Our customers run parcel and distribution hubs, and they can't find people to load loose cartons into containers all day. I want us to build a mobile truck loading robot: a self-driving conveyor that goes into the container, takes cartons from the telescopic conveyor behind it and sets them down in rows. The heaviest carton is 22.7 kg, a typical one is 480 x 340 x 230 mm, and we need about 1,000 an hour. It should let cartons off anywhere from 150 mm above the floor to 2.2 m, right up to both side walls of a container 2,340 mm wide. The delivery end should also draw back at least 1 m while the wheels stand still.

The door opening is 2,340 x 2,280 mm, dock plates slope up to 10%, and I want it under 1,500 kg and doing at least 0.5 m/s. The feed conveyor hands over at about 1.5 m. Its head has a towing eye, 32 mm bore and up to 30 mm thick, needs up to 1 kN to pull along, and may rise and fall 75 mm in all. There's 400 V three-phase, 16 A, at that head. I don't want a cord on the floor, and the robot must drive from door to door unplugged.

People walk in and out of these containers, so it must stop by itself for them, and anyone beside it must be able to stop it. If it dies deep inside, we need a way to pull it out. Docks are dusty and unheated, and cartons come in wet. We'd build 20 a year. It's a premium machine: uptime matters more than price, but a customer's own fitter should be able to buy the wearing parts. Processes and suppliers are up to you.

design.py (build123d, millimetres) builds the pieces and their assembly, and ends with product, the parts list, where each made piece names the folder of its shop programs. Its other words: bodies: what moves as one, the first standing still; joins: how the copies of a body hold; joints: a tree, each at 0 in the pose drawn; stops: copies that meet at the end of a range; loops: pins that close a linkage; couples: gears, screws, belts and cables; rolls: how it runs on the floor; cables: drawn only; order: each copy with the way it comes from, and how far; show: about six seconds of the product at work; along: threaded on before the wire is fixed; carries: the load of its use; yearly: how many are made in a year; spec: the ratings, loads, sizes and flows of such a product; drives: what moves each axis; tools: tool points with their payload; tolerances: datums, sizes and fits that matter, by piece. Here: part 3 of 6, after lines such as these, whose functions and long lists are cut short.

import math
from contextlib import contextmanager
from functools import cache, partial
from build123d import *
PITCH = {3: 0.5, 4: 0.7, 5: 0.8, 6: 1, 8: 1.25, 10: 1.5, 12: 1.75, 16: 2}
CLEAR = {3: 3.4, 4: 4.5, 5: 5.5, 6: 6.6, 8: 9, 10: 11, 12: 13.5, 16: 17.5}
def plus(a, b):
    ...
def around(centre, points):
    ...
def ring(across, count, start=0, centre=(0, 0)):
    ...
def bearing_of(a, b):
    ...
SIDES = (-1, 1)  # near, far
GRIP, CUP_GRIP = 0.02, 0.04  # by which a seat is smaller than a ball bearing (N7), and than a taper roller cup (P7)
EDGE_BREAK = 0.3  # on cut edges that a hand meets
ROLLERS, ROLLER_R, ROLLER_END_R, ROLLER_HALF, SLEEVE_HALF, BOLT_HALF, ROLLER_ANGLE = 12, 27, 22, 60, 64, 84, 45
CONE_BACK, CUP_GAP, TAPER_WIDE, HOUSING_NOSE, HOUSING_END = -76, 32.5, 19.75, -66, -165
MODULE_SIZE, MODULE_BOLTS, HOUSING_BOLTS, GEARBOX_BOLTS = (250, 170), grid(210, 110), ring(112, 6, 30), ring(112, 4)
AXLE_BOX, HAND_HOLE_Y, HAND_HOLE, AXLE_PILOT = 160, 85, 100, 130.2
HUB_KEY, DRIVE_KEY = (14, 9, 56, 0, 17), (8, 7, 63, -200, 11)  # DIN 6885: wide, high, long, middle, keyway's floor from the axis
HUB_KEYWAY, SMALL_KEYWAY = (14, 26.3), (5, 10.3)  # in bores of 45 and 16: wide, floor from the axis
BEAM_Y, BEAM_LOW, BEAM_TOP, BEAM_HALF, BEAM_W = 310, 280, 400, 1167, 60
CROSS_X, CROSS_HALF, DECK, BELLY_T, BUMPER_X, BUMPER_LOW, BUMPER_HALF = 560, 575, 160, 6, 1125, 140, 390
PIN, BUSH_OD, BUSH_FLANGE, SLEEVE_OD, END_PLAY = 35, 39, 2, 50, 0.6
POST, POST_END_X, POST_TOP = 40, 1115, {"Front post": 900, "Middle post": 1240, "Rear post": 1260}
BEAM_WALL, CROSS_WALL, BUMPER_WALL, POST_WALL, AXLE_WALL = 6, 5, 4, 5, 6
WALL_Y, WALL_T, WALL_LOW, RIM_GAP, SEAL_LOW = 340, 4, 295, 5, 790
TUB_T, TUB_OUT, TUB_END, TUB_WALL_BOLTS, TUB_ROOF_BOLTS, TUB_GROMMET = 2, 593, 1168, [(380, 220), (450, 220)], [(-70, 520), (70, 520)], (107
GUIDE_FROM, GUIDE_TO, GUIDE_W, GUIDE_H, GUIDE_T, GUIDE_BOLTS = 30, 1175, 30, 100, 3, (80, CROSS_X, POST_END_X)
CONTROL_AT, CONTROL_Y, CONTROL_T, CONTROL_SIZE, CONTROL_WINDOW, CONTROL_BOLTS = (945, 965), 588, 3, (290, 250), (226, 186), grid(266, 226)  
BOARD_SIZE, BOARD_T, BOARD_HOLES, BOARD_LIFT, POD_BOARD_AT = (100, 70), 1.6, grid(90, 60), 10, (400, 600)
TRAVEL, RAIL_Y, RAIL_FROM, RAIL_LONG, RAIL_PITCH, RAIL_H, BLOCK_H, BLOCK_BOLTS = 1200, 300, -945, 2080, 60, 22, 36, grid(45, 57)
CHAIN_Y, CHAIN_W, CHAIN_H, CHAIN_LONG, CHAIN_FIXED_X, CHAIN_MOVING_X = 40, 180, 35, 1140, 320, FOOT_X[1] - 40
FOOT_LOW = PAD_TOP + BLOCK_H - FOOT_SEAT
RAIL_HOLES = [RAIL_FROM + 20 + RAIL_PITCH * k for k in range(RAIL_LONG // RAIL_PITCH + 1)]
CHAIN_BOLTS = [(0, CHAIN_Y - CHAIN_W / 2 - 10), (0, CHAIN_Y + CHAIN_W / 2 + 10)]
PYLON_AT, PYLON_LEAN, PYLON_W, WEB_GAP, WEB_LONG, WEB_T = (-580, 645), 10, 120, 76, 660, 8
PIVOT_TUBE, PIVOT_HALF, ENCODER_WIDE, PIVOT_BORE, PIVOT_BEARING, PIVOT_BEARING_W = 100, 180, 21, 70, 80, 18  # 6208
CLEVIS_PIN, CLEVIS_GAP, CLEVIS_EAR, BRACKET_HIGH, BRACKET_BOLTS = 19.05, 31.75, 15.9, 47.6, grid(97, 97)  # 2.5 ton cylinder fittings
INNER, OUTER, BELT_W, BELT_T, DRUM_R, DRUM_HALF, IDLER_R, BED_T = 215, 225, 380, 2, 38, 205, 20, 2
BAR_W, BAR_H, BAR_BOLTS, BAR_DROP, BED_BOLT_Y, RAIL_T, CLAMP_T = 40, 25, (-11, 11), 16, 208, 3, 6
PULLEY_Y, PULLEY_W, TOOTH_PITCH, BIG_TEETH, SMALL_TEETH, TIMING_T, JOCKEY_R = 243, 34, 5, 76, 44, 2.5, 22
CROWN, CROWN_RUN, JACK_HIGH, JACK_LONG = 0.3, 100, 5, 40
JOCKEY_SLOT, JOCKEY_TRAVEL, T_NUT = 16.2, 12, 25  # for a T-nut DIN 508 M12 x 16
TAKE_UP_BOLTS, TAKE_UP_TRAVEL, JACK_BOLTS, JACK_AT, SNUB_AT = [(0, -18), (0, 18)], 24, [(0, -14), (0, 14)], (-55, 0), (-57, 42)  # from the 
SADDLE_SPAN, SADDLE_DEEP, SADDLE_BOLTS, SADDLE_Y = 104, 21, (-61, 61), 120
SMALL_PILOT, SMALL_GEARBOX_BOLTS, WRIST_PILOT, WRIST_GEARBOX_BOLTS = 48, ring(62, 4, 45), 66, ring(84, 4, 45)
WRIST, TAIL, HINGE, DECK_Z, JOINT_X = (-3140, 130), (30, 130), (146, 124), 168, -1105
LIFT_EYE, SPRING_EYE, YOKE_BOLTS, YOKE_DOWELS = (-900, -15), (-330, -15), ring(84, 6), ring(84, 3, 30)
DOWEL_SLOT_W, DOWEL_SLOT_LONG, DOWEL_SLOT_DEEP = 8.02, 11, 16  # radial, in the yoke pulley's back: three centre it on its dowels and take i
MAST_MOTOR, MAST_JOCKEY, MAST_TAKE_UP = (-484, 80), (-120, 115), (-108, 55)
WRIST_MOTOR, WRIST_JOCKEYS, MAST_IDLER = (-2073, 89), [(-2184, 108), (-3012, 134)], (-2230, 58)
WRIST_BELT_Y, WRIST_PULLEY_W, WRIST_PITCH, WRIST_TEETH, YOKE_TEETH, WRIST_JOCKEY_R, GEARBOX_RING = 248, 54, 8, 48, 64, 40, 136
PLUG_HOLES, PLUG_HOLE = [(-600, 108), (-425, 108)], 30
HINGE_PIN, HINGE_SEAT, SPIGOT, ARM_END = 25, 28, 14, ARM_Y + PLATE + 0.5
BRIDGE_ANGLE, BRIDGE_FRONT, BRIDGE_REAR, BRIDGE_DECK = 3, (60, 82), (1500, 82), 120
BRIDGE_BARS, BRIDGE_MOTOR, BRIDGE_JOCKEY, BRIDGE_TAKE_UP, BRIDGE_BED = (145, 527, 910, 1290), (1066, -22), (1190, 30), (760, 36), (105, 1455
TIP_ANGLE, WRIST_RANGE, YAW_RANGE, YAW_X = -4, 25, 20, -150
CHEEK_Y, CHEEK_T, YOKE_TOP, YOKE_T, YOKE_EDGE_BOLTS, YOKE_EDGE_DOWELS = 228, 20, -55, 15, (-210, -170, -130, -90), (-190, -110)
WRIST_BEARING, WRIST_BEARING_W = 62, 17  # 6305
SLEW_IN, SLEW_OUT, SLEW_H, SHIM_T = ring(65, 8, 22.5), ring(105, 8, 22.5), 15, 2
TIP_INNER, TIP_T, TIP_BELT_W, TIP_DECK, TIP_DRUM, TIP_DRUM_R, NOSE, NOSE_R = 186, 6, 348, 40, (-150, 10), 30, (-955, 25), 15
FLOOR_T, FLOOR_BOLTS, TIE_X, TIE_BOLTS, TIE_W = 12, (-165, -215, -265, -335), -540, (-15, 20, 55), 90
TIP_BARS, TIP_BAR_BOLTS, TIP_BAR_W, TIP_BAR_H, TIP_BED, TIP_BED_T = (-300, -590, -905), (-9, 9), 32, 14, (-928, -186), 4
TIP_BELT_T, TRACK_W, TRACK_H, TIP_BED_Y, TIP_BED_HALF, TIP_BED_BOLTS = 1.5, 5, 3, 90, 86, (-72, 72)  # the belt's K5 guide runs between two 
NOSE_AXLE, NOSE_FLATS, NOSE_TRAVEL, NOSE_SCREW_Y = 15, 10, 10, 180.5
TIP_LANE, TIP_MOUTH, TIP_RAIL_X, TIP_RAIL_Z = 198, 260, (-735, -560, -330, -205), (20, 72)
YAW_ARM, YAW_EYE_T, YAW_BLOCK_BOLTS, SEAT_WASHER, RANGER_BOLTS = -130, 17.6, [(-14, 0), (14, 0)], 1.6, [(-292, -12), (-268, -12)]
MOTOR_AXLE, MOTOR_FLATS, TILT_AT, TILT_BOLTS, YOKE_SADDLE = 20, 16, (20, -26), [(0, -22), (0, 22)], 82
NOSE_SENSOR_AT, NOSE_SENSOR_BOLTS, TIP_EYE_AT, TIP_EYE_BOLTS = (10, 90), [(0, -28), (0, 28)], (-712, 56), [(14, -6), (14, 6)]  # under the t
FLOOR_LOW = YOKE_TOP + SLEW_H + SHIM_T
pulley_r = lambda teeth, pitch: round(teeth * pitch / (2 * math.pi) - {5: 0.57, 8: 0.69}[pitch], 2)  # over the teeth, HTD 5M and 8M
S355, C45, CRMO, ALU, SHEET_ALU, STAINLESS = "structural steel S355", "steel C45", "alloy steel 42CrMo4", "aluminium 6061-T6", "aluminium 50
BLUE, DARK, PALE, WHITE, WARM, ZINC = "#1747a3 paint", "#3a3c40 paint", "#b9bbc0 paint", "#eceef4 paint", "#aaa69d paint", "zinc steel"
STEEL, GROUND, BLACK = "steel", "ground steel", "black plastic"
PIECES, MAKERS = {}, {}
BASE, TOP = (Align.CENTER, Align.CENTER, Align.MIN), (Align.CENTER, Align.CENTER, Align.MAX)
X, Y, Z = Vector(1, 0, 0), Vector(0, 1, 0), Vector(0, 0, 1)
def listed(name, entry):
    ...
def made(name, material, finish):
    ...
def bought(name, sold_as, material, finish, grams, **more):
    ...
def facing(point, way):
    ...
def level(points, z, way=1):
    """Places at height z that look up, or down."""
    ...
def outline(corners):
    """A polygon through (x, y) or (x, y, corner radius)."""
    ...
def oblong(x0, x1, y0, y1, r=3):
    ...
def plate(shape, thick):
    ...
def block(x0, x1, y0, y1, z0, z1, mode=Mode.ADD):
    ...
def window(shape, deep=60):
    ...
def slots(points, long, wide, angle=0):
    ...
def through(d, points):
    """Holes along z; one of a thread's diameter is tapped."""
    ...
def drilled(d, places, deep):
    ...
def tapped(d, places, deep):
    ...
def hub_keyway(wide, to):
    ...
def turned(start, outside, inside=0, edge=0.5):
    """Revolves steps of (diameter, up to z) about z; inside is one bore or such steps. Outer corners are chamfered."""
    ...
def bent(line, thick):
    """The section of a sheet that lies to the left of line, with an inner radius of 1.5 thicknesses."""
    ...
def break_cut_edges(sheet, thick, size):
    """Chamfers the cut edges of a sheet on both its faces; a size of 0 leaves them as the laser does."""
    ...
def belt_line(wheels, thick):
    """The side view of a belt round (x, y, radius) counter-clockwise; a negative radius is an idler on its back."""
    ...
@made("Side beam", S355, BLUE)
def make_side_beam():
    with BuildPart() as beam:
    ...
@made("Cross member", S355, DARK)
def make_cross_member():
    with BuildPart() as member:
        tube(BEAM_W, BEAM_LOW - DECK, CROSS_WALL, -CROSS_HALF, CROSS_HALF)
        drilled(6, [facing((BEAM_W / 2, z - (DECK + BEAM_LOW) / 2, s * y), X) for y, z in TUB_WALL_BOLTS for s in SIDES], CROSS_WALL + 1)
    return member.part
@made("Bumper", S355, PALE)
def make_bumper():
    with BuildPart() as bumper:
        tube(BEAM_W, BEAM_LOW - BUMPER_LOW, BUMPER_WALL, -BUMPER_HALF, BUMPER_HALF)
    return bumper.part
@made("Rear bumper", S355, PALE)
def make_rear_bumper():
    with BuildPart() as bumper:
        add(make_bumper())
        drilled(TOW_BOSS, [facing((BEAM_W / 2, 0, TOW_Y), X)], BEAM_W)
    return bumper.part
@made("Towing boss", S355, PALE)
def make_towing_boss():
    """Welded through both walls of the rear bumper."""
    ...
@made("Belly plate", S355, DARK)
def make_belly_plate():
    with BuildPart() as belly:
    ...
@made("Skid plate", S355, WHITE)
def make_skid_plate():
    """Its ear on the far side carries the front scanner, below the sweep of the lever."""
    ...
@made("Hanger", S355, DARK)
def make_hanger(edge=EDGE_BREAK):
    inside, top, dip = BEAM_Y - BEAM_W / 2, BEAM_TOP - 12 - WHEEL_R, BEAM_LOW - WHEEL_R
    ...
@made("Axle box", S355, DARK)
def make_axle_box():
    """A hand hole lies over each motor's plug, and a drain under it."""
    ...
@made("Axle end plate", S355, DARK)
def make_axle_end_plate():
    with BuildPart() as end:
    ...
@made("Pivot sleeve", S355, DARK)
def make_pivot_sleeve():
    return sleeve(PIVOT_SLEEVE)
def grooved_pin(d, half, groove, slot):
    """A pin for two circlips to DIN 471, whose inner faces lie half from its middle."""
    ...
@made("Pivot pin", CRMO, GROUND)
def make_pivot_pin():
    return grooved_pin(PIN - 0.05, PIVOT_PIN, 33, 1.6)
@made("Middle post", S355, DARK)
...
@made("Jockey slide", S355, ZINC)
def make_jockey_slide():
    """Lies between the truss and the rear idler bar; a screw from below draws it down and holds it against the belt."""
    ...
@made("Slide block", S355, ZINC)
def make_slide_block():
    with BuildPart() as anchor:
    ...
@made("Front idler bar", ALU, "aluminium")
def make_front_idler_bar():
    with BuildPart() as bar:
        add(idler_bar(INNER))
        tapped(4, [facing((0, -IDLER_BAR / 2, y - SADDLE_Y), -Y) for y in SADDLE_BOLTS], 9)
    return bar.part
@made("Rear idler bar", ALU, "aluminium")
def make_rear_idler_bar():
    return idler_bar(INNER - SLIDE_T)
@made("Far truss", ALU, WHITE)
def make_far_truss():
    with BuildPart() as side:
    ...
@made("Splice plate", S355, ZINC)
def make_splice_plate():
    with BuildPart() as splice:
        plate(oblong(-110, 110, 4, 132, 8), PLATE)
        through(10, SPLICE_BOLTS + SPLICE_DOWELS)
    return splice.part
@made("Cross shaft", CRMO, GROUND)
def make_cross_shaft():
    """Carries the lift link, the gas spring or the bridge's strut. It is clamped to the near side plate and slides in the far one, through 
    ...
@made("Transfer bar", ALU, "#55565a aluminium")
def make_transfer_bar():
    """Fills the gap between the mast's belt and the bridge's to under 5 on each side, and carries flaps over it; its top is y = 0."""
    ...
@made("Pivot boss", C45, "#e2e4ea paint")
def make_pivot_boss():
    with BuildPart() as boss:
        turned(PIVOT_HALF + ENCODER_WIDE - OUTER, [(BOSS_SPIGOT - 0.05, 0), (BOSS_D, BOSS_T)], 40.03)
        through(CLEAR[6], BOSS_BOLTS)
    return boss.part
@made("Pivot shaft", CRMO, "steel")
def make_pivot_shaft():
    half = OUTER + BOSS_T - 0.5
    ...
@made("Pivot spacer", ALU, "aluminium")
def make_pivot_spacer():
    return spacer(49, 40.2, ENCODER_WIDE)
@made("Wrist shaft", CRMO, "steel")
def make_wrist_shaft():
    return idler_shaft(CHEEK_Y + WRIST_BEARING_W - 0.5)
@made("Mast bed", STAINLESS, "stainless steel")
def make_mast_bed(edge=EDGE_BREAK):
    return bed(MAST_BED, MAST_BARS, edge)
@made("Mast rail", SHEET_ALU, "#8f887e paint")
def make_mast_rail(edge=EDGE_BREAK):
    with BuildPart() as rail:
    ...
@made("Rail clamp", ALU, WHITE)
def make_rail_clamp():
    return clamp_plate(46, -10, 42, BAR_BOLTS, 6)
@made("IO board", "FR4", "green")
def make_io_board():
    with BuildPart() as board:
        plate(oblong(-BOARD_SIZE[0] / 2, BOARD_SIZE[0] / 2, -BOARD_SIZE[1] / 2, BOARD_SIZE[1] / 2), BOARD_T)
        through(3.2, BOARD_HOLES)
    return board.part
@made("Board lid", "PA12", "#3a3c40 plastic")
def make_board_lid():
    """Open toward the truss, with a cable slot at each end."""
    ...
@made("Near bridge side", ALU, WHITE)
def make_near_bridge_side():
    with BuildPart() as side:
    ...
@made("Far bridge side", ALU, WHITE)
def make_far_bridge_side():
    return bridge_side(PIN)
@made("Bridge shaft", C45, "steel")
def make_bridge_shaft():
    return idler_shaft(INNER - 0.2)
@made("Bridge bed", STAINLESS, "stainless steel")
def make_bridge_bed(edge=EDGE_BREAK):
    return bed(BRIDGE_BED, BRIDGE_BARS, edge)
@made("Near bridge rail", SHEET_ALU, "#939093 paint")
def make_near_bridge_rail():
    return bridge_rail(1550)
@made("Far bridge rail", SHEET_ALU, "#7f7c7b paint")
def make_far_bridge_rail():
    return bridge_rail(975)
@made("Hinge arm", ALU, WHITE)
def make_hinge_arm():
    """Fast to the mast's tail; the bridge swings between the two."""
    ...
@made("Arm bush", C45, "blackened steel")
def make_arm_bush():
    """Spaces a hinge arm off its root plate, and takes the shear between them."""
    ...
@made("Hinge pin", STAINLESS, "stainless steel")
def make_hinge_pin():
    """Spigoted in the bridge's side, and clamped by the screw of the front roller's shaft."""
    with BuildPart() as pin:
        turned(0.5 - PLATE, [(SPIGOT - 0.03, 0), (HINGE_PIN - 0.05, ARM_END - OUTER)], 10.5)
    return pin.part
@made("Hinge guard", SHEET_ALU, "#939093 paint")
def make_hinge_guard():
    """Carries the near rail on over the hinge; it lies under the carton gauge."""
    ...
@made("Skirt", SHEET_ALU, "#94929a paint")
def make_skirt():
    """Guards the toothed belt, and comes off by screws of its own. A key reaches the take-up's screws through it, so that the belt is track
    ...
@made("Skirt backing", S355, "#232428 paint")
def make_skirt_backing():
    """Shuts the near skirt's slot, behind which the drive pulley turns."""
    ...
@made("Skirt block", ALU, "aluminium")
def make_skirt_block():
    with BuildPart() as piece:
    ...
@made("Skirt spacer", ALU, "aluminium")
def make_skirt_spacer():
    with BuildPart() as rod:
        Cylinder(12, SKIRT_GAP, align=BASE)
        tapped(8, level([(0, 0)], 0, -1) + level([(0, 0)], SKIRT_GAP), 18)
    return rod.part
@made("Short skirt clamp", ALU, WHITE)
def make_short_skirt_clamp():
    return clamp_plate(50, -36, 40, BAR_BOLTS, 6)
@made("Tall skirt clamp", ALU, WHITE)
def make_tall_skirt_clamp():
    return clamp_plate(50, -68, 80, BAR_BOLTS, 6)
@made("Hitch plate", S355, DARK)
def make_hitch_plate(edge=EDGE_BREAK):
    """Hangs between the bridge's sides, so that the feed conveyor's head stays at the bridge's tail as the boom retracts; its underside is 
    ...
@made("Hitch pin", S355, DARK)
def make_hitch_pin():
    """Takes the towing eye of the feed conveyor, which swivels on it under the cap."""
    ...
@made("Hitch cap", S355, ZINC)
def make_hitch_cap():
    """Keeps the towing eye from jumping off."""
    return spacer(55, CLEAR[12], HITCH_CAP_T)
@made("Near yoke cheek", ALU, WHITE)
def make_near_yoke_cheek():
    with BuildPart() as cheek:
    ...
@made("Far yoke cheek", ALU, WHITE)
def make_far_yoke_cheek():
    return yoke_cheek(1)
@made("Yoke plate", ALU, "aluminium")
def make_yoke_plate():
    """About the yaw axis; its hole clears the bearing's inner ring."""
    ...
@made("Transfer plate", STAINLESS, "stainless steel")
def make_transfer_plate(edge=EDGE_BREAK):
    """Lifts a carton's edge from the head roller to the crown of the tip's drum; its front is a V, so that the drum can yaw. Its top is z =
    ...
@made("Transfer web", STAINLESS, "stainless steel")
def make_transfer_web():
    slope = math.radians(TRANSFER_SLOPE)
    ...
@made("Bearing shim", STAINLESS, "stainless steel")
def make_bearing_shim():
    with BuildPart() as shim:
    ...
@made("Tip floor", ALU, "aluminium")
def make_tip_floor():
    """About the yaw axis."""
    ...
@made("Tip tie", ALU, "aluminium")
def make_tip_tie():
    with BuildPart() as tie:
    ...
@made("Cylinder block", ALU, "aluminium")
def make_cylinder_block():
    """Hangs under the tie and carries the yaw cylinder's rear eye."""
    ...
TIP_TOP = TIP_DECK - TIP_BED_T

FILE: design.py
TIP_BAR_Z = TIP_TOP - TIP_BAR_H / 2
TIP_BED_SCREWS = [s * TIP_BED_Y + y for s in SIDES for y in TIP_BED_BOLTS]
TIP_FLOOR_BOLTS = [(x, FLOOR_LOW + FLOOR_T / 2) for x in (*FLOOR_BOLTS, *(TIE_X + dx for dx in TIE_BOLTS))]


def tip_bar_bolts(bars):
    return [(x + dx, TIP_BAR_Z) for x in bars for dx in TIP_BAR_BOLTS]


def flatted(d, flats):
    with BuildSketch() as section:
        Circle(d / 2)
        Rectangle(d + 1, flats, mode=Mode.INTERSECT)
    return section.sketch


@made("Tip side", ALU, "#232428 paint")
def make_tip_side():
    """Lies under the belt's top and inside the drum's round, so that no carton stubs on it; the nose roller slides in its fork."""
    r, nose, low = TIP_TOP - TIP_DRUM[1], NOSE[0] - NOSE_R + 1, FLOOR_LOW - 4
    fork = NOSE_FLATS / 2 + 0.15
    with BuildPart() as side:
        plate(outline([(YAW_X + r, TIP_TOP, r), (nose, TIP_TOP, 4), (nose, 2 * NOSE[1] - TIP_TOP, 4), (-700, -4, 100), (-575, low, 40), (YAW_X + r, low, 6)]), TIP_T)
        window(Pos(*TIP_DRUM) * flatted(MOTOR_AXLE + 0.4, MOTOR_FLATS + 0.3))
        window(Pos(*NOSE) * oblong(-2 * NOSE_R, NOSE_TRAVEL + NOSE_AXLE / 2 + 1, -fork, fork, 2))
        through(CLEAR[6], TIP_FLOOR_BOLTS)
        through(CLEAR[5], tip_bar_bolts(TIP_BARS))
        through(3, RANGER_BOLTS)
    return side.part


@made("Tip bar", ALU, "aluminium")
def make_tip_bar():
    with BuildPart() as bar:
        Box(TIP_BAR_W, TIP_BAR_H, 2 * TIP_INNER)
        for side in SIDES:
            tapped(5, level([(x, 0) for x in TIP_BAR_BOLTS], side * TIP_INNER, side), 14)
        drilled(4, [facing((0, TIP_BAR_H / 2, y), Y) for y in TIP_BED_SCREWS], TIP_BAR_H)
    return bar.part


SUNK_HEAD = 9  # ISO 10642 M4


@made("Tip bed", ALU, "aluminium")
def make_tip_bed():
    """One half; its screws lie flush under the belt."""
    with BuildPart() as sheet:
        plate(oblong(*TIP_BED, -TIP_BED_HALF, TIP_BED_HALF), TIP_BED_T)
        with Locations(*[(x, y, TIP_BED_T) for x in TIP_BARS for y in TIP_BED_BOLTS]):
            CounterSinkHole(CLEAR[4] / 2, SUNK_HEAD / 2, counter_sink_angle=90)
    return sheet.part


TIP_RAIL_LINE = list(zip(TIP_RAIL_X, (TIP_LANE, TIP_LANE, TIP_MOUTH, TIP_MOUTH)))


def tip_rail(edge):
    """Flares out toward the mast, so that at full yaw its end still lies outside the mast's lane."""
    low, top = TIP_RAIL_Z
    with BuildPart() as rail:
        plate(Plane.XY.offset(low) * bent(TIP_RAIL_LINE, RAIL_T), top - low)
        ends = rail.edges().filter_by(Axis.Y).group_by(Axis.X)
        fillet(ends[0] + ends[-1], 8)
        break_cut_edges(rail, RAIL_T, edge)
        for bar, y in zip(TIP_BARS, (TIP_MOUTH, TIP_LANE)):
            drilled(CLEAR[5], [facing((x, y, z), -Y) for x, z in tip_bar_bolts([bar])], RAIL_T)
    return rail.part


@made("Far tip rail", SHEET_ALU, "#7d7468 paint")
def make_far_tip_rail(edge=EDGE_BREAK):
    """The tip's carton eye looks through it."""
    with BuildPart() as rail:
        add(tip_rail(edge))
        for d, places in ((11, [TIP_EYE_AT]), (3, around(TIP_EYE_AT, TIP_EYE_BOLTS))):
            drilled(d, [facing((x, TIP_LANE, z), -Y) for x, z in places], RAIL_T)
    return rail.part


@made("Tip rail", SHEET_ALU, "#7d7468 paint")
def make_tip_rail(edge=EDGE_BREAK):
    with BuildPart() as rail:
        add(mirror(tip_rail(edge), Plane.XZ, mode=Mode.PRIVATE))
    return rail.part


def rail_block(out):
    with BuildPart() as spacer_:
        Box(TIP_BAR_W, TIP_BAR_H, out - TIP_INNER - TIP_T, align=BASE)
        through(CLEAR[5], [(x, 0) for x in TIP_BAR_BOLTS])
    return spacer_.part


@made("Mouth block", ALU, "aluminium")
def make_mouth_block():
    return rail_block(TIP_MOUTH)


@made("Lane block", ALU, "aluminium")
def make_lane_block():
    return rail_block(TIP_LANE)


@made("Tip clamp", ALU, WHITE)
def make_tip_clamp():
    return clamp_plate(36, -10, 34, TIP_BAR_BOLTS, 5, RAIL_T)


# ---------------------------------------------------------------- standard parts
CAP_HEAD = {3: (5.5, 3, 2.5), 4: (7, 4, 3), 5: (8.5, 5, 4), 6: (10, 6, 5), 8: (13, 8, 6), 10: (16, 10, 8), 12: (18, 12, 10), 16: (24, 16, 14)}  # across, high, key
BUTTON_HEAD = {3: (5.7, 1.65, 2), 4: (7.6, 2.2, 2.5), 5: (9.5, 2.75, 3), 6: (10.5, 3.3, 4), 8: (14, 4.4, 5), 10: (17.5, 5.5, 6)}


def thread(male, d, start, end, pitch=None):
    return {"male": male, "d": d, "pitch": pitch or PITCH[d], "from": list(start), "to": list(end)}


def nut_threads(d, points, z0, z1):
    return [thread(False, d, (*p, z0), (*p, z1)) for p in points]


def stud_thread(d, z0, z1, pitch=None):
    return [thread(True, d, (0, 0, z0), (0, 0, z1), pitch)]


def hexagon(flats, low, top, mode=Mode.ADD):
    with BuildSketch(Plane.XY.offset(low)) as section:
        RegularPolygon(flats / 2, 6, major_radius=False)
    extrude(section.sketch, amount=top - low, mode=mode)


def round_part(start, outside, inside=0, edge=0.5):
    with BuildPart() as part:
        turned(start, outside, inside, edge)
    return part.part


def make_screw(d, long, button):
    across, high, key = (BUTTON_HEAD if button else CAP_HEAD)[d]
    crown = [(across / 2, 0.15 * high), (0.45 * across, 0.4 * high), (0.3 * across, high)] if button else [(across / 2, 0.9 * high), (0.45 * across, high)]
    with BuildPart() as bolt:
        revolve(Plane.XZ * outline([(0, -long), (d / 2 - 0.5, -long), (d / 2, 0.5 - long), (d / 2, 0), (across / 2, 0), *crown, (0, high)]), Axis.Z)
        hexagon(key, 0.45 * high, high, Mode.SUBTRACT)
    return bolt.part

def screw(d, long, button=False):
    name = f"{'Button' if button else 'Cap'} screw M{d}x{long}"
    if name not in PIECES:
        listed(name, {"bought": f"{'ISO7380' if button else 'ISO4762'} M{d}x{long}", "finish": ZINC})(partial(make_screw, d, long, button))
    return name


def nut(d, flats, high, collar=0):
    with BuildPart() as nut_:
        hexagon(flats, 0, high)
        if collar:
            Cylinder(0.44 * flats, high + collar, align=BASE)
        through(d, [(0, 0)])
    return nut_.part


@listed("Sunk screw", {"bought": "ISO10642 M4x12"})
def make_sunk_screw():
    with BuildPart() as bolt:
        revolve(Plane.XZ * outline([(0, -12), (1.5, -12), (2, -11.5), (2, 2 - SUNK_HEAD / 2), (SUNK_HEAD / 2, 0), (0, 0)]), Axis.Z)
        hexagon(2.5, -1.5, 0, Mode.SUBTRACT)
    return bolt.part


bought("Hole plug", f"push-in blanking plug for a {PLUG_HOLE} mm hole", "rubber EPDM", "#d4d4da rubber", 5)(lambda: round_part(-8, [(PLUG_HOLE + 0.6, 0), (PLUG_HOLE + 8, 4)], [(PLUG_HOLE - 6, 2), (0, 4)], 1))


@bought("Earth stud", "earth stud M4 with ring lugs, two toothed lock washers and nut", "brass", "brass", 8, threads=stud_thread(4, 0, -5))
def make_earth_stud():
    with BuildPart() as stud:
        turned(-5, [(4, 0), (12, 10), (4, 14)])
        hexagon(7, 10, 13)
    return stud.part


def tube_plug(wide, high, wall):
    """Its ribs, drawn as one band, are a little larger than the bore."""
    section = lambda inset, r: oblong(inset - wide / 2, wide / 2 - inset, inset - high / 2, high / 2 - inset, r)
    with BuildPart() as plug_:
        plate(section(0.5, 2 * wall), 3)
        extrude(section(wall - 0.02, wall), amount=12, dir=-Z)
        extrude(section(wall + 2, wall), amount=12, dir=-Z, mode=Mode.SUBTRACT)
    return plug_.part


for label, sizes in {"Beam plug": (BEAM_W, BEAM_TOP - BEAM_LOW, BEAM_WALL), "Bumper plug": (BEAM_W, BEAM_LOW - BUMPER_LOW, BUMPER_WALL),
                     "Post plug": (POST, POST, POST_WALL), "Guide plug": (GUIDE_H, GUIDE_W, GUIDE_T)}.items():
    bought(label, "ribbed plug for a tube {} x {} x {}".format(*sizes), "LDPE", BLACK, round(sizes[0] * sizes[1] / 240))(partial(tube_plug, *sizes))

for size, sizes in {5: (8, 4.7, 1.5), 8: (13, 6.8, 2.4), 10: (16, 8.4, 3)}.items():
    listed(f"Lock nut M{size}", {"bought": f"ISO7040 M{size}"})(partial(nut, size, *sizes))
for size, long in ((6, 12), (8, 28), (10, 20)):  # m6 in H7, drawn at their nominal size
    listed(f"Dowel {size}", {"bought": f"ISO2338 {size}x{long}"})(partial(round_part, 0, [(size, long)], 0, size / 10))
listed("Tie rod", {"bought": "ROD M8x280"})(lambda: round_part(-280, [(8, 0)]))
listed("Washer M8", {"bought": "ISO7089 M8"})(lambda: round_part(0, [(16, SEAT_WASHER)], 8.4, 0))
listed("Washer M10", {"bought": "ISO7089 M10"})(lambda: round_part(0, [(20, 2)], 10.5, 0))

END_WASHER = {5: (15, 1.2), 6: (25, 1.5), 8: (40, 1.5), 10: (30, 2.5), 12: (50, 1.5)}
for size, (wide, thick) in END_WASHER.items():
    bought(f"End washer M{size}", f"large or penny washer M{size}, {wide} x {thick}, zinc steel", STEEL, ZINC, round(wide * wide * thick * 0.0057, 1))(partial(round_part, 0, [(wide, thick)], CLEAR[size], 0))
bought("Support washer", "support washer DIN 988 S 25 x 32 x 3", "spring steel", STEEL, 7)(lambda: round_part(0, [(32, CHEEK_Y - OUTER)], 25.2, 0))


@bought("T-nut", "nut for T-slots DIN 508 M12 x 16, class 10", STEEL, "blackened steel", 55, threads=nut_threads(12, [(0, 0)], -9, 9))
def make_t_nut():
    with BuildPart() as nut_:
        block(-T_NUT / 2, T_NUT / 2, -T_NUT / 2, T_NUT / 2, 0, 9)
        block(-7.85, 7.85, -T_NUT / 2, T_NUT / 2, -9, 0)
        through(12, [(0, 0)])
    return nut_.part


def key(wide, high, long, at, floor):
    with BuildPart() as key_:
        extrude(Plane.YZ.offset(floor) * slots([(0, at)], long, wide, 90), amount=high, dir=X)
    return key_.part


for label, (wide, high, long, at, floor) in {"Hub key": HUB_KEY, "Drive key": DRIVE_KEY, "Drum key": DRUM_KEY}.items():
    bought(label, f"parallel key with round ends, {wide} x {high} x {long}, C45", C45, STEEL, round(wide * high * long * 0.0075))(partial(key, wide, high, long, at, floor))


def circlip(groove, thick, outside):
    with BuildPart() as clip:
        Cylinder(outside / 2, thick, align=BASE)
        block(groove / 2 - 1, outside / 2 + 2.5, -6, 6, 0, thick)
        through(groove, [(0, 0)])
        block(0, outside, -1, 1, 0, thick, Mode.SUBTRACT)
        through(2, [(outside / 2, 3.5), (outside / 2, -3.5)])
    return clip.part


bought("Circlip 35", "shaft circlip DIN 471 35 x 1.5, groove 33 x 1.6", "spring steel", "blackened steel", 4, flexible=True)(lambda: circlip(33, 1.5, 40.8))
bought("Circlip 20", "shaft circlip DIN 471 20 x 1.2, groove 19 x 1.3", "spring steel", "blackened steel", 1.3, flexible=True)(lambda: circlip(19, 1.2, 24.2))

# Bushes: the flange's underside is z = 0. They are sold 0.05 to 0.1 over size for an H7 bore, and are drawn as pressed in
for label, (sold_as, bore, outside, long, flange, thick, grams) in {
        "Bush 35": ("flanged composite bush 35 x 39 x 26, flange 47", PIN, BUSH_OD, 26, 47, BUSH_FLANGE, 53),
        "Bush 20": ("flanged composite bush 20 x 23 x 11.5, flange 30", 20, 23, 11.5, 30, 1.5, 12),
        "Crank bush": ("flanged composite bush 3/4 x 7/8 x 1/2 inch, flange 1 1/8", CLEVIS_PIN + 0.05, 22.2, 12.7, 28.6, 1.6, 13),
        "Hinge bush": ("flanged composite bush 25 x 28 x 11.5, flange 35", HINGE_PIN, HINGE_SEAT, 11.5, 35, 1.5, 14)}.items():
    bought(label, sold_as, "phosphor bronze", "bronze", grams)(partial(round_part, thick - long, [(outside, 0), (flange, thick)], bore, 0.3))

# bore, inner ring, outside, wide, and grams where it is named by its sizes
BALL_BEARINGS = {"6004": (20, 27, 42, 12, 0), "6005": (25, 32, 47, 12, 0), "6208": (40, 52, PIVOT_BEARING, PIVOT_BEARING_W, 370), "6305": (25, 37, WRIST_BEARING, WRIST_BEARING_W, 230)}
for code, (bore, middle, outside, wide, grams) in BALL_BEARINGS.items():
    for part, sizes, share in (("inner", (middle, bore), 1 / 3), ("outer", (outside, middle + 0.1), 2 / 3)):
        entry = {"bought": f"deep groove ball bearing {code}-2RS, {bore} x {outside} x {wide}", "material": "bearing steel", "finish": GROUND, "grams": round(share * grams)}
        listed(f"{code} {part} ring", entry if grams else {"bought": f"BEARING {code}"})(partial(round_part, 0, [(sizes[0], wide)], sizes[1], 0))

TAPER = "taper roller bearing 30208, 40 x 80 x 19.75"


@bought("Taper cup", TAPER, "bearing steel 100Cr6", GROUND, 139)
def make_taper_cup():
    with BuildPart() as cup:
        revolve(Plane.XZ * outline([(32.4, 0), (39, 0), (40, 1), (40, 16), (36.4, 16)]), Axis.Z)
    return cup.part


@bought("Taper cone", TAPER, "bearing steel 100Cr6", GROUND, 281)
def make_taper_cone():
    with BuildPart() as cone:
        revolve(Plane.XZ * outline([(20, 1.75), (26, 1.75), (26, 4), (33.36, 4), (36.11, 15), (30, 16.5), (30, TAPER_WIDE), (20, TAPER_WIDE)]), Axis.Z)  # rollers drawn as one ring
    return cone.part


bought("Shaft seal", "rotary shaft seal 55 x 80 x 8, type AS, nbr", "rubber NBR", "black rubber", 38)(lambda: round_part(0, [(80, 8)], [(72, 5), (55, 8)]))


@bought("Bearing nut", "self-locking bearing nut KM8, M40 x 1.5", STEEL, "blackened steel", 85, threads=[thread(False, 40, (0, 0, 0), (0, 0, 9), 1.5)])
def make_bearing_nut():
    with BuildPart() as nut_:
        turned(0, [(58, 9)], 40)
        with PolarLocations(29, 4):
            Box(5, 6, 9, align=BASE, mode=Mode.SUBTRACT)
    return nut_.part


SLEW = "bolted crossed roller bearing 55 x 120 x 15, static 29.5 kN"


@bought("Yaw outer ring", SLEW, "bearing steel", GROUND, 631)
def make_yaw_outer_ring():
    with BuildPart() as outer:
        revolve(Plane.XZ * outline([(42.75, 0), (60, 0), (60, SLEW_H), (42.75, SLEW_H), (42.75, 11.7), (46.95, 7.5), (42.75, 3.3)]), Axis.Z)
        with Locations(*level(SLEW_OUT, SLEW_H)):
            CounterBoreHole(2.75, 4.75, 5.4)
    return outer.part


@bought("Yaw inner ring", SLEW, "bearing steel", GROUND, 369, threads=nut_threads(5, SLEW_IN, SLEW_H, 0))
def make_yaw_inner_ring():
    with BuildPart() as inner:
        revolve(Plane.XZ * outline([(27.5, 0), (42.25, 0), (42.25, 3.3), (42.65, 3.3), (46.85, 7.5), (42.65, 11.7), (42.25, 11.7), (42.25, SLEW_H), (27.5, SLEW_H)]), Axis.Z)
        through(5, SLEW_IN)
    return inner.part


@bought("Rod screw", "shoulder screw 10 x 20, M8, 12.9", "alloy steel 12.9", "blackened steel", 26, threads=stud_thread(8, 0, -13))
def make_rod_screw():
    """The shoulder's end is z = 0."""
    with BuildPart() as bolt:
        turned(-13, [(8, 0), (9.97, 20), (16, 27)], edge=0.4)
        hexagon(5, 23.5, 27, Mode.SUBTRACT)
    return bolt.part


COLLAR_W = 16


@bought("Shaft collar", "shaft collar DIN 705 A 35 x 56 x 16", STEEL, "blackened steel", 180, threads=[thread(False, 8, (PIN / 2, 0, COLLAR_W / 2), (28, 0, COLLAR_W / 2))])
def make_shaft_collar():
    with BuildPart() as collar:
        turned(0, [(56, COLLAR_W)], PIN)
        drilled(8, [facing((28, 0, COLLAR_W / 2), X)], 14)
    return collar.part


def set_screw(d, long):
    with BuildPart() as grub:
        turned(-long, [(d, 0)], edge=d / 8)
        hexagon(d / 2, -d / 2, 0, Mode.SUBTRACT)
    return grub.part


for label, (size, long) in {"Set screw": (8, 10), "Jack screw": (5, JACK_LONG)}.items():
    listed(label, {"bought": f"ISO4026 M{size}x{long}"})(partial(set_screw, size, long))


@bought("Standoff", "brass board pillar M3, 10 high, with a stud 6 long", "brass", "brass", 2, threads=stud_thread(3, 0, -6) + nut_threads(3, [(0, 0)], BOARD_LIFT, 3))
def make_standoff():
    with BuildPart() as standoff:
        hexagon(5.5, 0, BOARD_LIFT)
        Cylinder(1.5, 6, align=TOP)
        drilled(3, level([(0, 0)], BOARD_LIFT), 7)
    return standoff.part


# ---------------------------------------------------------------- guides, rollers and belts
RAIL = f"profile rail and carriage 25, flanged, {RAIL_LONG} long, 26.5 kN"


def rail_section(play):
    wide, waist = 11.5 + play, 8.3 + play
    half = [(wide, -play), (wide, 10), (waist, 12.8), (waist, 15), (wide, 17.6), (wide, RAIL_H + play)]
    return Plane.YZ * outline(half + [(-y, z) for y, z in half[::-1]])


@bought("Rail", RAIL, "bearing steel", GROUND, round(3.21 * RAIL_LONG))
def make_rail():
    with BuildPart() as rail:
        extrude(Pos(RAIL_FROM, 0, 0) * rail_section(0), amount=RAIL_LONG, dir=X)
        with Locations(*[(x, 0, RAIL_H) for x in RAIL_HOLES]):
            CounterBoreHole(3.5, 5.5, 9)
    return rail.part


@bought("Rail block", RAIL, "bearing steel", GROUND, 590, threads=nut_threads(8, BLOCK_BOLTS, BLOCK_H, BLOCK_H - 14))
def make_rail_block():
    with BuildPart() as runner:
        block(-29, 29, -23.5, 23.5, 5.5, BLOCK_H)
        block(-29, 29, -35, 35, BLOCK_H - 14, BLOCK_H)
        block(-42, 42, -22.8, 22.8, 5.5, BLOCK_H - 1.5)
        window(rail_section(0.1))
        drilled(8, level(BLOCK_BOLTS, BLOCK_H), 14)
    return runner.part


bought("Buffer", "rubber buffer mount 40 x 30 M8, one stud 10 long", "rubber NR", "black rubber", 70, threads=stud_thread(8, 0, -10))(lambda: round_part(-10, [(8, 0), (40, 30)]))

WHEEL_ROLLER = "mecanum wheel roller 54 x 120, polyurethane 92 A on a steel core, two sealed needle bearings with thrust washers, 6 kN"


@bought("Wheel roller", WHEEL_ROLLER, "polyurethane", "#2b2b2d rubber", 520)
def make_wheel_roller():
    with BuildPart() as roller:
        with BuildSketch(Plane.XZ):
            with BuildLine():
                ThreePointArc((ROLLER_END_R, -ROLLER_HALF), (ROLLER_R, 0), (ROLLER_END_R, ROLLER_HALF))
                Polyline((ROLLER_END_R, ROLLER_HALF), (9.04, ROLLER_HALF), (9.04, -ROLLER_HALF), (ROLLER_END_R, -ROLLER_HALF))
            make_face()
        revolve(axis=Axis.Z)
    return roller.part


bought("Roller sleeve", WHEEL_ROLLER, STEEL, STEEL, 150)(lambda: round_part(-SLEEVE_HALF, [(18, SLEEVE_HALF)], 10.2, 0))

# Rollers on a fixed axle with tapped ends: sold as, barrel, its half length, axle, its flats, thread, its depth, grams of barrel and axle
AXLE_ROLLERS = {"Return roller": ("conveyor roller 40 x 410, steel tube, sealed ball bearings, axle 15 tapped M8", 2 * IDLER_R, DRUM_HALF, 15, 0, 8, 18, 640, 560),
                "Nose roller": ("conveyor nose roller 30 x 352, aluminium, K5 groove, needle bearings, axle 15 with flats and M5 take-up holes", 2 * NOSE_R, TIP_INNER - 10, NOSE_AXLE, NOSE_FLATS, 5, 8, 480, 510),
                "Drum motor": ("drum motor 60 x 352, lagged, K5 groove, 48 V 150 W brushless with planetary gear and hall sensors, 1 m/s, 4 N m", 2 * TIP_DRUM_R, TIP_INNER - 10, MOTOR_AXLE, MOTOR_FLATS, 8, 18, 2400, 850)}
FLATS_REACH, NOSE_HOLES = TIP_INNER + TIP_T - 0.5, [s * NOSE_SCREW_Y for s in SIDES]


def axle(d, flats, size, deep, cross_holes):
    """The tip's axles reach into the side plates with two flats."""
    half = FLATS_REACH if flats else INNER
    with BuildPart() as axle_:
        if flats:
            Cylinder(d / 2, 2 * TIP_INNER)
            extrude(flatted(d, flats), amount=half, both=True)
        else:
            turned(-half, [(d, half)])
        drilled(size, level([(0, 0)], half) + level([(0, 0)], -half, -1), deep)
        for z in cross_holes:
            drilled(5, [facing((d / 2, 0, z), X)], d)
    return axle_.part


for label, (sold_as, barrel, half, d, flats, size, deep, barrel_grams, axle_grams) in AXLE_ROLLERS.items():
    reach, holes = FLATS_REACH if flats else INNER, NOSE_HOLES if label == "Nose roller" else []
    groove = [(barrel, -TRACK_W / 2 - 1), (barrel - 2 * TRACK_H - 2, TRACK_W / 2 + 1)] if flats else []
    threads = [thread(False, size, (0, 0, s * reach), (0, 0, s * (reach - deep))) for s in SIDES] + [thread(False, 5, (-d / 2, 0, z), (d / 2, 0, z)) for z in holes]
    bought(f"{label} shell", sold_as, STEEL, ZINC, barrel_grams)(partial(round_part, -half, groove + [(barrel, half)], d + 0.08))
    bought(f"{label} axle", sold_as, STEEL, STEEL, axle_grams, threads=threads)(partial(axle, d, flats, size, deep, holes))

# Idlers on a hollow spindle: sold as, finish, radius, wide, off the plate, the spindle's foot, journal and screw, the screw's seat, grams of spindle and wheel
JOCKEYS = {"Jockey": ("belt idler 44 x 32 on a hollow spindle for M12, sealed needle bearing, 8 kN", ZINC, JOCKEY_R, PULLEY_W - 2, PULLEY_Y + 1 - OUTER, 40, 25, 12, 41, 250, 220),
           "Wrist jockey": ("belt idler 80 x 52 on a hollow spindle for M16, two sealed ball bearings, 20 kN", "#232428 paint", WRIST_JOCKEY_R, WRIST_PULLEY_W - 2, WRIST_BELT_Y + 1 - OUTER, 50, 35, 16, 64, 620, 650)}
for label, (sold_as, finish, r, wide, out, foot_d, journal, size, seat, spindle_grams, wheel_grams) in JOCKEYS.items():
    end = out + wide + 3
    bought(f"{label} spindle", sold_as, STEEL, ZINC, spindle_grams)(partial(round_part, 0, [(foot_d, out - 0.1), (journal, out + wide + 0.1), (journal + 5, end)], [(size + 0.5, seat), (CAP_HEAD[size][0] + 1, end)]))
    bought(f"{label} wheel", sold_as, STEEL, finish, wheel_grams)(partial(round_part, out, [(2 * r, out + wide)], journal + 0.06))


def pulley(teeth, pitch, wide, bore, keyed, holes, dowels=()):
    r, flange = pulley_r(teeth, pitch), 1.5
    with BuildSketch() as toothed:
        Circle(r)
        with PolarLocations(r - 0.1 * pitch, teeth):
            Circle(0.325 * pitch, mode=Mode.SUBTRACT)
    with BuildPart() as wheel:
        plate(toothed.sketch, wide)
        with Locations((0, 0, 0), (0, 0, wide - flange)):
            Cylinder(r + 3.5, flange, align=BASE)
        through(bore, [(0, 0)])
        if keyed:
            hub_keyway(*keyed)
        for d, places in holes.items():
            through(d, places)
        for at in dowels:
            extrude(slots([at], DOWEL_SLOT_LONG, DOWEL_SLOT_W, bearing_of((0, 0), at)), amount=DOWEL_SLOT_DEEP, dir=Z, mode=Mode.SUBTRACT)
    return wheel.part


PULLEYS = {  # hub, grams, teeth, pitch, wide, bore, keyway, holes, dowels
    "Drive pulley": ("keyway", 730, BIG_TEETH, TOOTH_PITCH, PULLEY_W, 16, SMALL_KEYWAY, {27: ring(74, 6)}),
    "Drum pulley": ("keyway", 320, SMALL_TEETH, TOOTH_PITCH, PULLEY_W, 16, SMALL_KEYWAY, {}),
    "Wrist pulley": ("keyed steel clamping bush for 600 N m", 1900, WRIST_TEETH, WRIST_PITCH, WRIST_PULLEY_W, 32, (10, 19.3), {}),  # the bush is drawn as one with it
    "Yoke pulley": ("six bolt holes and three radial dowel slots", 2600, YOKE_TEETH, WRIST_PITCH, WRIST_PULLEY_W, 55, None, {CLEAR[6]: YOKE_BOLTS}, YOKE_DOWELS)}

for label, (hub, grams, *sizes) in PULLEYS.items():
    teeth, pitch, wide, bore = sizes[:4]
    bought(label, f"timing pulley HTD {pitch}M, {teeth} teeth, {wide - 4} mm belt, bore {bore}, {hub}", "aluminium 7075", "aluminium", grams)(partial(pulley, *sizes))

BIG_R, SMALL_R = (pulley_r(teeth, TOOTH_PITCH) for teeth in (BIG_TEETH, SMALL_TEETH))
WRIST_R, YOKE_R = (pulley_r(teeth, WRIST_PITCH) for teeth in (WRIST_TEETH, YOKE_TEETH))
take_up_loop = lambda centre: [(*centre, IDLER_R), (*plus(centre, SNUB_AT), -IDLER_R)]
LACED = f"conveyor belt, grip-top polyurethane on two plies, {BELT_W} x {BELT_T}, laced with a hinge pin"
BELTS = {  # sold as, finish, grams, (x, z, radius) counter-clockwise, wide, thick
    "Mast belt": (LACED, "#686665 rubber", 5700, [(*TAIL, DRUM_R), (*WRIST, DRUM_R), (*MAST_IDLER, IDLER_R), *take_up_loop(MAST_TAKE_UP)], BELT_W, BELT_T),
    "Bridge belt": (LACED, "#a8a8b0 rubber", 2800, [(*BRIDGE_REAR, DRUM_R), (*BRIDGE_FRONT, DRUM_R), *take_up_loop(BRIDGE_TAKE_UP)], BELT_W, BELT_T),
    "Tip belt": (f"conveyor belt, high-grip polyurethane on one ply, {TIP_BELT_W} x {TIP_BELT_T}, endless finger splice, notched K5 guide, for rollers from 25", "#2c2c2e rubber", 1050,
                 [(*TIP_DRUM, TIP_DRUM_R), (*NOSE, NOSE_R)], TIP_BELT_W, TIP_BELT_T, TRACK_H),
    "Mast timing belt": ("timing belt round-tooth 5 mm, 30 wide, endless, 1355 long", "black rubber", 150, [(*TAIL, SMALL_R), (*MAST_JOCKEY, -JOCKEY_R), (*MAST_MOTOR, BIG_R)], PULLEY_W - 4, TIMING_T),
    "Bridge timing belt": ("timing belt round-tooth 5 mm, 30 wide, endless, 1210 long", "black rubber", 130, [(*BRIDGE_REAR, SMALL_R), (*BRIDGE_JOCKEY, -JOCKEY_R), (*BRIDGE_MOTOR, BIG_R)], PULLEY_W - 4, TIMING_T),
    # 295 N m, with the heaviest carton at the nose, is 3.6 kN in the belt; the drive's peak is 5.5 kN
    "Wrist timing belt": ("timing belt round-tooth 8 mm, 50 wide, endless, 2680 long, polyurethane with high-flex steel cords, 7.5 kN, for back idlers from 80", "black rubber", 900,
                          [(*WRIST_MOTOR, WRIST_R), *((*p, -WRIST_JOCKEY_R) for p in WRIST_JOCKEYS), (*WRIST, YOKE_R)], WRIST_PULLEY_W - 4, TIMING_T)}


def belt(wheels, wide, thick, guide=0):
    """Toothed belts are drawn without their teeth, and the guide without its taper."""
    with BuildPart() as band:
        extrude(belt_line(wheels, thick), amount=wide / 2, both=True)
        if guide:
            extrude(belt_line([(x, z, r - guide) for x, z, r in wheels], guide + thick / 2), amount=TRACK_W / 2, both=True)
    return band.part


for label, (sold_as, finish, grams, *sizes) in BELTS.items():
    bought(label, sold_as, "rubber", finish, grams, flexible=True)(partial(belt, *sizes))

bought("Grommet", "membrane grommet for a 20 mm hole, 2 mm wall", "rubber EPDM", "black rubber", 3)(lambda: round_part(-TUB_T - 2, [(24, -TUB_T), (20, 0), (24, 2)], 6.5))
bought("Hand hole trim", f"edge grommet for a {HAND_HOLE} mm hole, {AXLE_WALL} mm wall", "rubber EPDM", "black rubber", 20)(
    lambda: round_part(-AXLE_WALL - 2, [(HAND_HOLE + 4, -AXLE_WALL), (HAND_HOLE, 0), (HAND_HOLE + 4, 2)], HAND_HOLE - 4))


@bought("Rim seal", "self-gripping edge trim for a 4 mm plate, with a sponge lip, 3300 long", "rubber EPDM", "black rubber", 300, flexible=True)
def make_rim_seal():
    """On the wall's edge, under the cover's rim."""
    with BuildPart() as seal:
        plate(Plane.XY.offset(-1.5) * (wall_line(RIM_GAP + 1) - wall_line(-8)), WALL_T + 3)
        extrude(wall_line(), amount=WALL_T, dir=Z, mode=Mode.SUBTRACT)
        split(bisect_by=Plane.XZ.offset(-SEAL_LOW), keep=Keep.BOTTOM)
    return seal.part


@bought("Panel gasket", "self-adhesive foam frame 250 x 210, 10 x 7", "foam EPDM", "black rubber", 9)
def make_panel_gasket():
    with BuildPart() as gasket:
        plate(framed(CONTROL_WINDOW, 12, 22) - framed(CONTROL_WINDOW, 2, 12), 7)
    return gasket.part


@bought("Towing eye", "eye bolt DIN580 M16, 700 kg, steel C15E, zinc-plated", STEEL, ZINC, 280, threads=stud_thread(16, 0, -27))
def make_towing_eye():
    """With its brakes released the robot is drawn out of a trailer by about 2.5 kN."""
    with BuildPart() as bolt:
        turned(-27, [(16, 0), (35, 8)])
        with Locations(Pos(0, 0, 32.5) * Rot(90, 0, 0)):
            Torus(24.5, 7)
    return bolt.part


@bought("Edge strip", "edge protection strip, U section for an 8 mm plate, 440 long", "rubber EPDM", "black rubber", 25, flexible=True)
def make_edge_strip():
    with BuildPart() as strip:
        plate(Plane.XY.offset(-1.5) * cable_window(5), WEB_T + 3)
        extrude(cable_window(6) - cable_window(0), amount=WEB_T, dir=Z, mode=Mode.SUBTRACT)
        window(cable_window(-2))
    return strip.part


@bought("Cable saddle", "cable saddle 104 x 21, with slots for cable ties", "PA6", BLACK, 12)
def make_cable_saddle():
    with BuildPart() as saddle:
        block(-8, 8, SADDLE_BOLTS[0] - 7, SADDLE_BOLTS[1] + 7, 0, 3)
        block(-8, 8, -SADDLE_SPAN / 2 - 3, SADDLE_SPAN / 2 + 3, 0, SADDLE_DEEP + 3)
        block(-8, 8, -SADDLE_SPAN / 2, SADDLE_SPAN / 2, 0, SADDLE_DEEP, Mode.SUBTRACT)
        through(CLEAR[4], [(0, y) for y in SADDLE_BOLTS])
    return saddle.part


CHAIN = f"energy chain {CHAIN_W - 16} x 23 inside, radius 125, {CHAIN_LONG} long, opens along its inside, with dividers, two end brackets and strain relief"


@bought("Chain bracket", CHAIN, "PA6-GF30", BLACK, 110)
def make_chain_bracket():
    """Holds one end of the energy chain."""
    with BuildPart() as bracket:
        block(-20, 20, -CHAIN_W / 2 - 19, CHAIN_W / 2 + 19, 0, 5)
        block(-20, 20, -CHAIN_W / 2, CHAIN_W / 2, 0, CHAIN_H)
        block(-20, 20, 8 - CHAIN_W / 2, CHAIN_W / 2 - 8, 6, CHAIN_H - 6, Mode.SUBTRACT)
        through(CLEAR[6], around((0, -CHAIN_Y), CHAIN_BOLTS))
    return bracket.part


CHAIN_LOW, CHAIN_HIGH = DECK + CHAIN_H / 2, FOOT_LOW - CHAIN_H / 2
CHAIN_R, CHAIN_ENDS = (CHAIN_HIGH - CHAIN_LOW) / 2, (CHAIN_FIXED_X - 20, CHAIN_MOVING_X - 20)
CHAIN_LOOP_X = (sum(CHAIN_ENDS) + math.pi * CHAIN_R - CHAIN_LONG) / 2


@bought("Energy chain", CHAIN, "PA6-GF30", BLACK, 1650)
def make_energy_chain():
    """Rolls on the belly plate as the carriage moves; its links are drawn as one trough, as they lie with the boom out, simplified."""
    def run(inner, outer):
        middle, (low_end, high_end) = CHAIN_LOW + CHAIN_R, CHAIN_ENDS
        bend = lambda r: [(low_end, middle - r), (CHAIN_LOOP_X - r, middle - r, r - 0.01), (CHAIN_LOOP_X - r, middle + r, r - 0.01), (high_end, middle + r)]
        return outline(bend(CHAIN_R + outer) + bend(CHAIN_R + inner)[::-1])
    with BuildPart() as chain:
        extrude(run(-CHAIN_H / 2, CHAIN_H / 2), amount=CHAIN_W / 2, both=True)
        extrude(run(-CHAIN_H / 2 - 1, CHAIN_H / 2 - 6), amount=CHAIN_W / 2 - 8, both=True, mode=Mode.SUBTRACT)
    return chain.part


# ---------------------------------------------------------------- motors and gearboxes: the mounting face is z = 0, the shaft points to +z, the plugs to +y
SERVO_FRAMES = {80: (70, 90, 6, 19, 35, 6), 60: (50, 70, 5, 14, 30, 5)}  # IEC servo flanges: pilot, bolt circle, thread, shaft, its length, key
SERVOS = {"Large motor": ("servo motor 80, 48 V 1 kW, 3.2 N m, 3000 rpm, multiturn encoder, spring brake", 80, 170, 3900),
          "Small motor": ("servo motor 60, 48 V 400 W, 1.27 N m, 3000 rpm, multiturn encoder, spring brake", 60, 150, 1800)}
FLANGE_T, PLUG_FROM_END, PLUG_H = 10, 28, 16
servo_bolts = lambda flange: ring(SERVO_FRAMES[flange][1], 4, 45)


def servo_case(flange, long):
    pilot, _, size, shaft, _, _ = SERVO_FRAMES[flange]
    with BuildPart() as case:
        extrude(oblong(-flange / 2, flange / 2, -flange / 2, flange / 2, 4), amount=long, dir=-Z)
        with Locations(*[(1.12 * x, 1.12 * y, -FLANGE_T) for x, y in servo_bolts(flange)]):
            Box(0.24 * flange + 4, 0.24 * flange + 4, long, align=TOP, mode=Mode.SUBTRACT)
        Cylinder(pilot / 2 - 0.02, 3, align=BASE)
        block(-13, 13, flange / 2, flange / 2 + PLUG_H, PLUG_FROM_END - long - 14, PLUG_FROM_END - long + 14)
        drilled(shaft + 0.08, level([(0, 0)], 3), long - 30)
        drilled(flange / 2 + 1, level([(0, 0)], -20), long - 80)
        through(CLEAR[size], servo_bolts(flange))
    return case.part


def servo_rotor(flange, long):
    _, _, _, shaft, out, wide = SERVO_FRAMES[flange]
    with BuildPart() as rotor:
        turned(35 - long, [(shaft, 60.5 - long), (flange / 2, -20.5), (shaft, out)])
        add(key(wide, wide, 20, out - 13, shaft / 2 - 0.6 * wide))
    return rotor.part


for label, (sold_as, flange, long, grams) in SERVOS.items():
    bought(f"{label} case", sold_as, "aluminium", "#232428 paint", round(0.75 * grams))(partial(servo_case, flange, long))
    bought(f"{label} rotor", sold_as, STEEL, STEEL, round(0.25 * grams))(partial(servo_rotor, flange, long))

# sold as, body, long, motor flange, pilot, mounting holes, their thread, output shaft, its key, its end thread, grams
GEARBOXES = {"Wheel gearbox": ("planetary gearbox 100:1, 320 N m, hollow keyed output 30, flange 130", 98, 140, 80, 80 - CUP_GRIP, GEARBOX_BOLTS, 8, 30, 8, 0, 7500),
             "Wrist gearbox": ("planetary gearbox 100:1, size 100, 260 N m, 5 arcmin, keyed shaft 32 in taper roller bearings, 9 kN radial", 100, 125, 80, WRIST_PILOT, WRIST_GEARBOX_BOLTS, 8, 32, 10, 8, 5600),
             "Small gearbox": ("planetary gearbox 25:1, size 70, 44 N m, keyed shaft 16", 70, 105, 60, SMALL_PILOT, SMALL_GEARBOX_BOLTS, 5, 16, 5, 6, 2200)}
SHOULDER, WRIST_SHOULDER, INPUT_LONG, GEAR_BORE = PULLEY_Y - INNER, WRIST_BELT_Y - INNER, 42, 44
OUTPUTS = {16: (SHOULDER, SHOULDER + PULLEY_W - 0.5, 5, 3), 32: (WRIST_SHOULDER, WRIST_SHOULDER + WRIST_PULLEY_W - 0.5, 8, 5)}  # by shaft: shoulder, end, the key's height and depth


def gearbox_case(body, long, flange, pilot, holes, size, end):
    with BuildPart() as case:
        turned(-long, [(body, 0), (pilot - 0.04, 8)] if end else [(body, -12), (130, 0), (pilot - 0.04, 4)])
        plate(Plane.XY.offset(-long) * oblong(-flange / 2 - 2, flange / 2 + 2, -flange / 2 - 2, flange / 2 + 2, 4), 22)
        through(GEAR_BORE + 0.08, [(0, 0)])
        drilled(GEAR_BORE + 8, level([(0, 0)], INPUT_LONG + 11 - long), 21)
        drilled(SERVO_FRAMES[flange][0], level([(0, 0)], -long, -1), 4)
        drilled(SERVO_FRAMES[flange][2], level(servo_bolts(flange), -long, -1), 14)
        drilled(size if end else CLEAR[size], level(holes, 0), 18 if end else 12)
    return case.part


def gearbox_input(long, flange):
    _, _, _, shaft, _, wide = SERVO_FRAMES[flange]
    with BuildPart() as sleeve_:
        turned(5 - long, [(GEAR_BORE, INPUT_LONG - 9.9 - long), (GEAR_BORE + 6, INPUT_LONG - long)], shaft, 0)
        hub_keyway(wide, shaft / 2 + 0.4 * wide + 0.3)
    return sleeve_.part


def gearbox_output(long, shaft, wide, end):
    start, carrier = INPUT_LONG + 0.2 - long, (GEAR_BORE + 6, INPUT_LONG + 10.9 - long)
    with BuildPart() as output:
        if end:
            shoulder, tip, high, deep = OUTPUTS[shaft]
            turned(start, [carrier, (GEAR_BORE, 8), (shaft + 9, shoulder), (shaft - 0.02, tip)])
            add(key(wide, high, tip - shoulder - 8.5, (shoulder + tip) / 2, shaft / 2 - deep))
            drilled(end, level([(0, 0)], tip), 18)
        else:
            turned(start, [carrier, (GEAR_BORE, 2)], shaft)
            hub_keyway(wide, shaft / 2 + 3.3)
    return output.part


for label, (sold_as, body, long, flange, pilot, holes, size, shaft, wide, end, grams) in GEARBOXES.items():
    threads = nut_threads(SERVO_FRAMES[flange][2], servo_bolts(flange), -long, 14 - long) + (nut_threads(size, holes, 0, -18) if end else [])
    bought(f"{label} case", sold_as, STEEL, "#c4c6cb paint", grams - 1100, threads=threads)(partial(gearbox_case, body, long, flange, pilot, holes, size, end))
    bought(f"{label} input", sold_as, STEEL, STEEL, 350)(partial(gearbox_input, long, flange))
    bought(f"{label} output", sold_as, STEEL, STEEL, 750, **({"threads": nut_threads(end, [(0, 0)], OUTPUTS[shaft][1], OUTPUTS[shaft][1] - 18)} if end else {}))(partial(gearbox_output, long, shaft, wide, end))


# ---------------------------------------------------------------- cylinders: z runs from the rear pin to the rod's pin, the pins lie along y
def eye(outside, bore, wide, neck):
    """An eye about the y axis at the origin, with a neck that reaches along z."""
    r = outside / 2
    with BuildPart() as eye_:
        extrude(Plane.XZ * outline([(-r, -math.copysign(r, neck), r - 0.5), (r, -math.copysign(r, neck), r - 0.5), (r, neck), (-r, neck)]), amount=wide / 2, both=True)
        drilled(bore, [facing((0, wide / 2, 0), Y)], wide)
    return eye_.part


# The lift's brake sits on its motor, which turns once for 1.5 of stroke, and holds the motor's rated 6.4 N m: 8.3 kN m or more at the mast's pivot
LIFT = "electric cylinder 2.5 ton, ball screw, stroke 280, 75 mm/s, 48 V 2 kW servo with spring brake, multiturn encoder and two limit switches"
LIFT_TUBE, LIFT_MOTOR_AT, CLEVIS_BACK = 525, 120, 60.3


@bought("Lift cylinder", LIFT, STEEL, "#8d9096 paint", 27000)
def make_lift_cylinder():
    """The motor lies beside the tube, toward +x."""
    with BuildPart() as case:
        add(eye(44, CLEVIS_PIN + 0.07, CLEVIS_GAP - 0.25, 45))
        plate(Plane.XY.offset(45) * oblong(-52, LIFT_MOTOR_AT + 58, -58, 58, 25), 65)
        plate(Plane.XY.offset(110) * oblong(LIFT_MOTOR_AT - 55, LIFT_MOTOR_AT + 55, -55, 55, 14), 190)
        block(LIFT_MOTOR_AT + 55, LIFT_MOTOR_AT + 73, -40, 40, 240, 285)  # terminal box
        turned(110, [(76, LIFT_TUBE - 30), (84, LIFT_TUBE)], 45.1, 1)
    return case.part


@bought("Lift rod", LIFT, STEEL, "chrome", 5500)
def make_lift_rod():
    """With the rod clevis of a 2.5 ton cylinder; its pin is the origin."""
    with BuildPart() as rod:
        add(eye(44, CLEVIS_PIN + 0.07, CLEVIS_GAP + 2 * CLEVIS_EAR, -CLEVIS_BACK))
        block(-30, 30, -CLEVIS_GAP / 2, CLEVIS_GAP / 2, -44, 30, Mode.SUBTRACT)
        turned(-CLEVIS_BACK - 380, [(45, -CLEVIS_BACK)])
    return rod.part


@bought("Clevis bracket", "clevis bracket for a 2.5 ton cylinder, base 127 x 127, bore 19.05", "cast steel", "#8d9096 paint", 2600)
def make_clevis_bracket():
    with BuildPart() as bracket:
        add(eye(48, CLEVIS_PIN + 0.07, CLEVIS_GAP + 2 * CLEVIS_EAR, -BRACKET_HIGH))
        block(-30, 30, -CLEVIS_GAP / 2, CLEVIS_GAP / 2, -BRACKET_HIGH, 30, Mode.SUBTRACT)
        plate(Plane.XY.offset(-BRACKET_HIGH) * oblong(-63.5, 63.5, -63.5, 63.5, 5), CLEVIS_EAR)
        through(CLEAR[12], BRACKET_BOLTS)
    return bracket.part


CLEVIS_HALF = 66.7 / 2
bought("Clevis pin", "clevis pin 19.05 x 66.7 between two ring grooves", STEEL, ZINC, 170)(lambda: grooved_pin(CLEVIS_PIN, CLEVIS_HALF, 17.9, 1.17))
bought("Clevis ring", "external retaining ring 3/4 inch, groove 17.9 x 1.17", "spring steel", "blackened steel", 1, flexible=True)(lambda: circlip(17.9, 1.07, 23))

GAS_SPRING, GAS_BODY, GAS_EYE = "gas spring with bushed eyes 20/40, stroke 240, 3000 N, with a valve to fill and release it", 345, 24


@bought("Gas spring body", GAS_SPRING, STEEL, "#5f5a55 paint", 1900)
def make_gas_spring_body():
    """It is pinned in and taken out empty, and charged in place."""
    with BuildPart() as body:
        add(eye(54, PIN + 0.03, GAS_EYE, 40))
        turned(40, [(40, GAS_BODY)], [(0, 60), (20.08, GAS_BODY)], 1)
        with Locations(facing((0, 0, 50), Y)):
            Cylinder(5, 28, align=BASE)
    return body.part


@bought("Gas spring rod", GAS_SPRING, STEEL, "chrome", 1000)
def make_gas_spring_rod():
    with BuildPart() as rod:
        add(eye(54, PIN + 0.03, GAS_EYE, -32))
        turned(-335, [(20, -32)])
    return rod.part


# The yaw's brake sits on its motor, which turns once for 3 of stroke, and holds the motor's rated 0.64 N m: 160 N m or more about the yaw axis
YAW_CYLINDER, YAW_BODY = "electric cylinder 42, ball screw, stroke 100, 1 kN, 150 mm/s, 48 V 200 W servo with spring brake and multiturn encoder", 250


@bought("Yaw cylinder", YAW_CYLINDER, "aluminium", WHITE, 1300)
def make_yaw_cylinder():
    with BuildPart() as case:
        add(eye(24, 10.03, YAW_EYE_T, 25))
        plate(Plane.XY.offset(25) * oblong(-21, 21, -21, 21, 8), YAW_BODY - 25)
        drilled(16.06, level([(0, 0)], YAW_BODY), 125)
    return case.part


@bought("Yaw rod", YAW_CYLINDER, STEEL, "chrome", 330)
def make_yaw_rod():
    with BuildPart() as rod:
        add(eye(24, 10.03, YAW_EYE_T, -20))
        turned(-210, [(16, -20)])
    return rod.part


# ---------------------------------------------------------------- electrics: the back face is z = 0
UNIT_DATA = {"Breaker": ("circuit breaker with residual current trip, 400 V 16 A, 4-pole", "#d8d8d2 plastic", 600), "Mains filter": ("mains filter 3 x 400 V 16 A", "aluminium", 1100),
             "Charger": ("supply and charger 3 x 400 V to 48 V 100 A, battery current limited by its monitor, own cooling fan, fused auxiliary output", "aluminium", 7500), "Main fuse": ("fuse holder with fuse 80 V 200 A", BLACK, 450),
             "Contactor": ("hermetically sealed DC contactor 80 V 250 A, coil 24 V, mirror contact and precharge resistor", BLACK, 900), "Converter": ("DC converter 48 V to 24 V 20 A", "aluminium", 1300),
             "Computer": ("fanless industrial computer 24 V 60 W", "#3a3c40 paint", 2800), "Motion controller": ("motion controller 24 V, EtherCAT, 16 axes", "#d8d8d2 plastic", 700),
             "Safety controller": ("safety controller 24 V, two channels, PL e, FSoE", "yellow plastic", 600), "Inclinometer": ("inclinometer, two axes, 24 V", BLACK, 150),
             "Servo drive": ("servo drive 48 V, 30 A, 90 A peak, safe torque off, safe position, brake output", "#3a3c40 paint", 1100), "Lift drive": ("servo drive 48 V, 60 A, 150 A peak, safe torque off, safe position, brake output", "#3a3c40 paint", 1900),
             "Bus terminal": ("distribution block 2-pole 250 A with twelve fused outputs", "#d8d8d2 plastic", 700), "Brake resistor": ("brake chopper with resistor 48 V 500 W", "aluminium", 900),
             "Battery monitor": ("battery monitor with a covered 300 A shunt and a temperature probe", BLACK, 350), "Circuit protector": ("electronic circuit protector 24 V, eight channels of 1 to 10 A", "#d8d8d2 plastic", 400),
             "Brake release": ("relay module 24 V, four fused outputs of 1 A with blocking diodes", "#d8d8d2 plastic", 200)}
LUG_T, TERMINAL = 2, 4
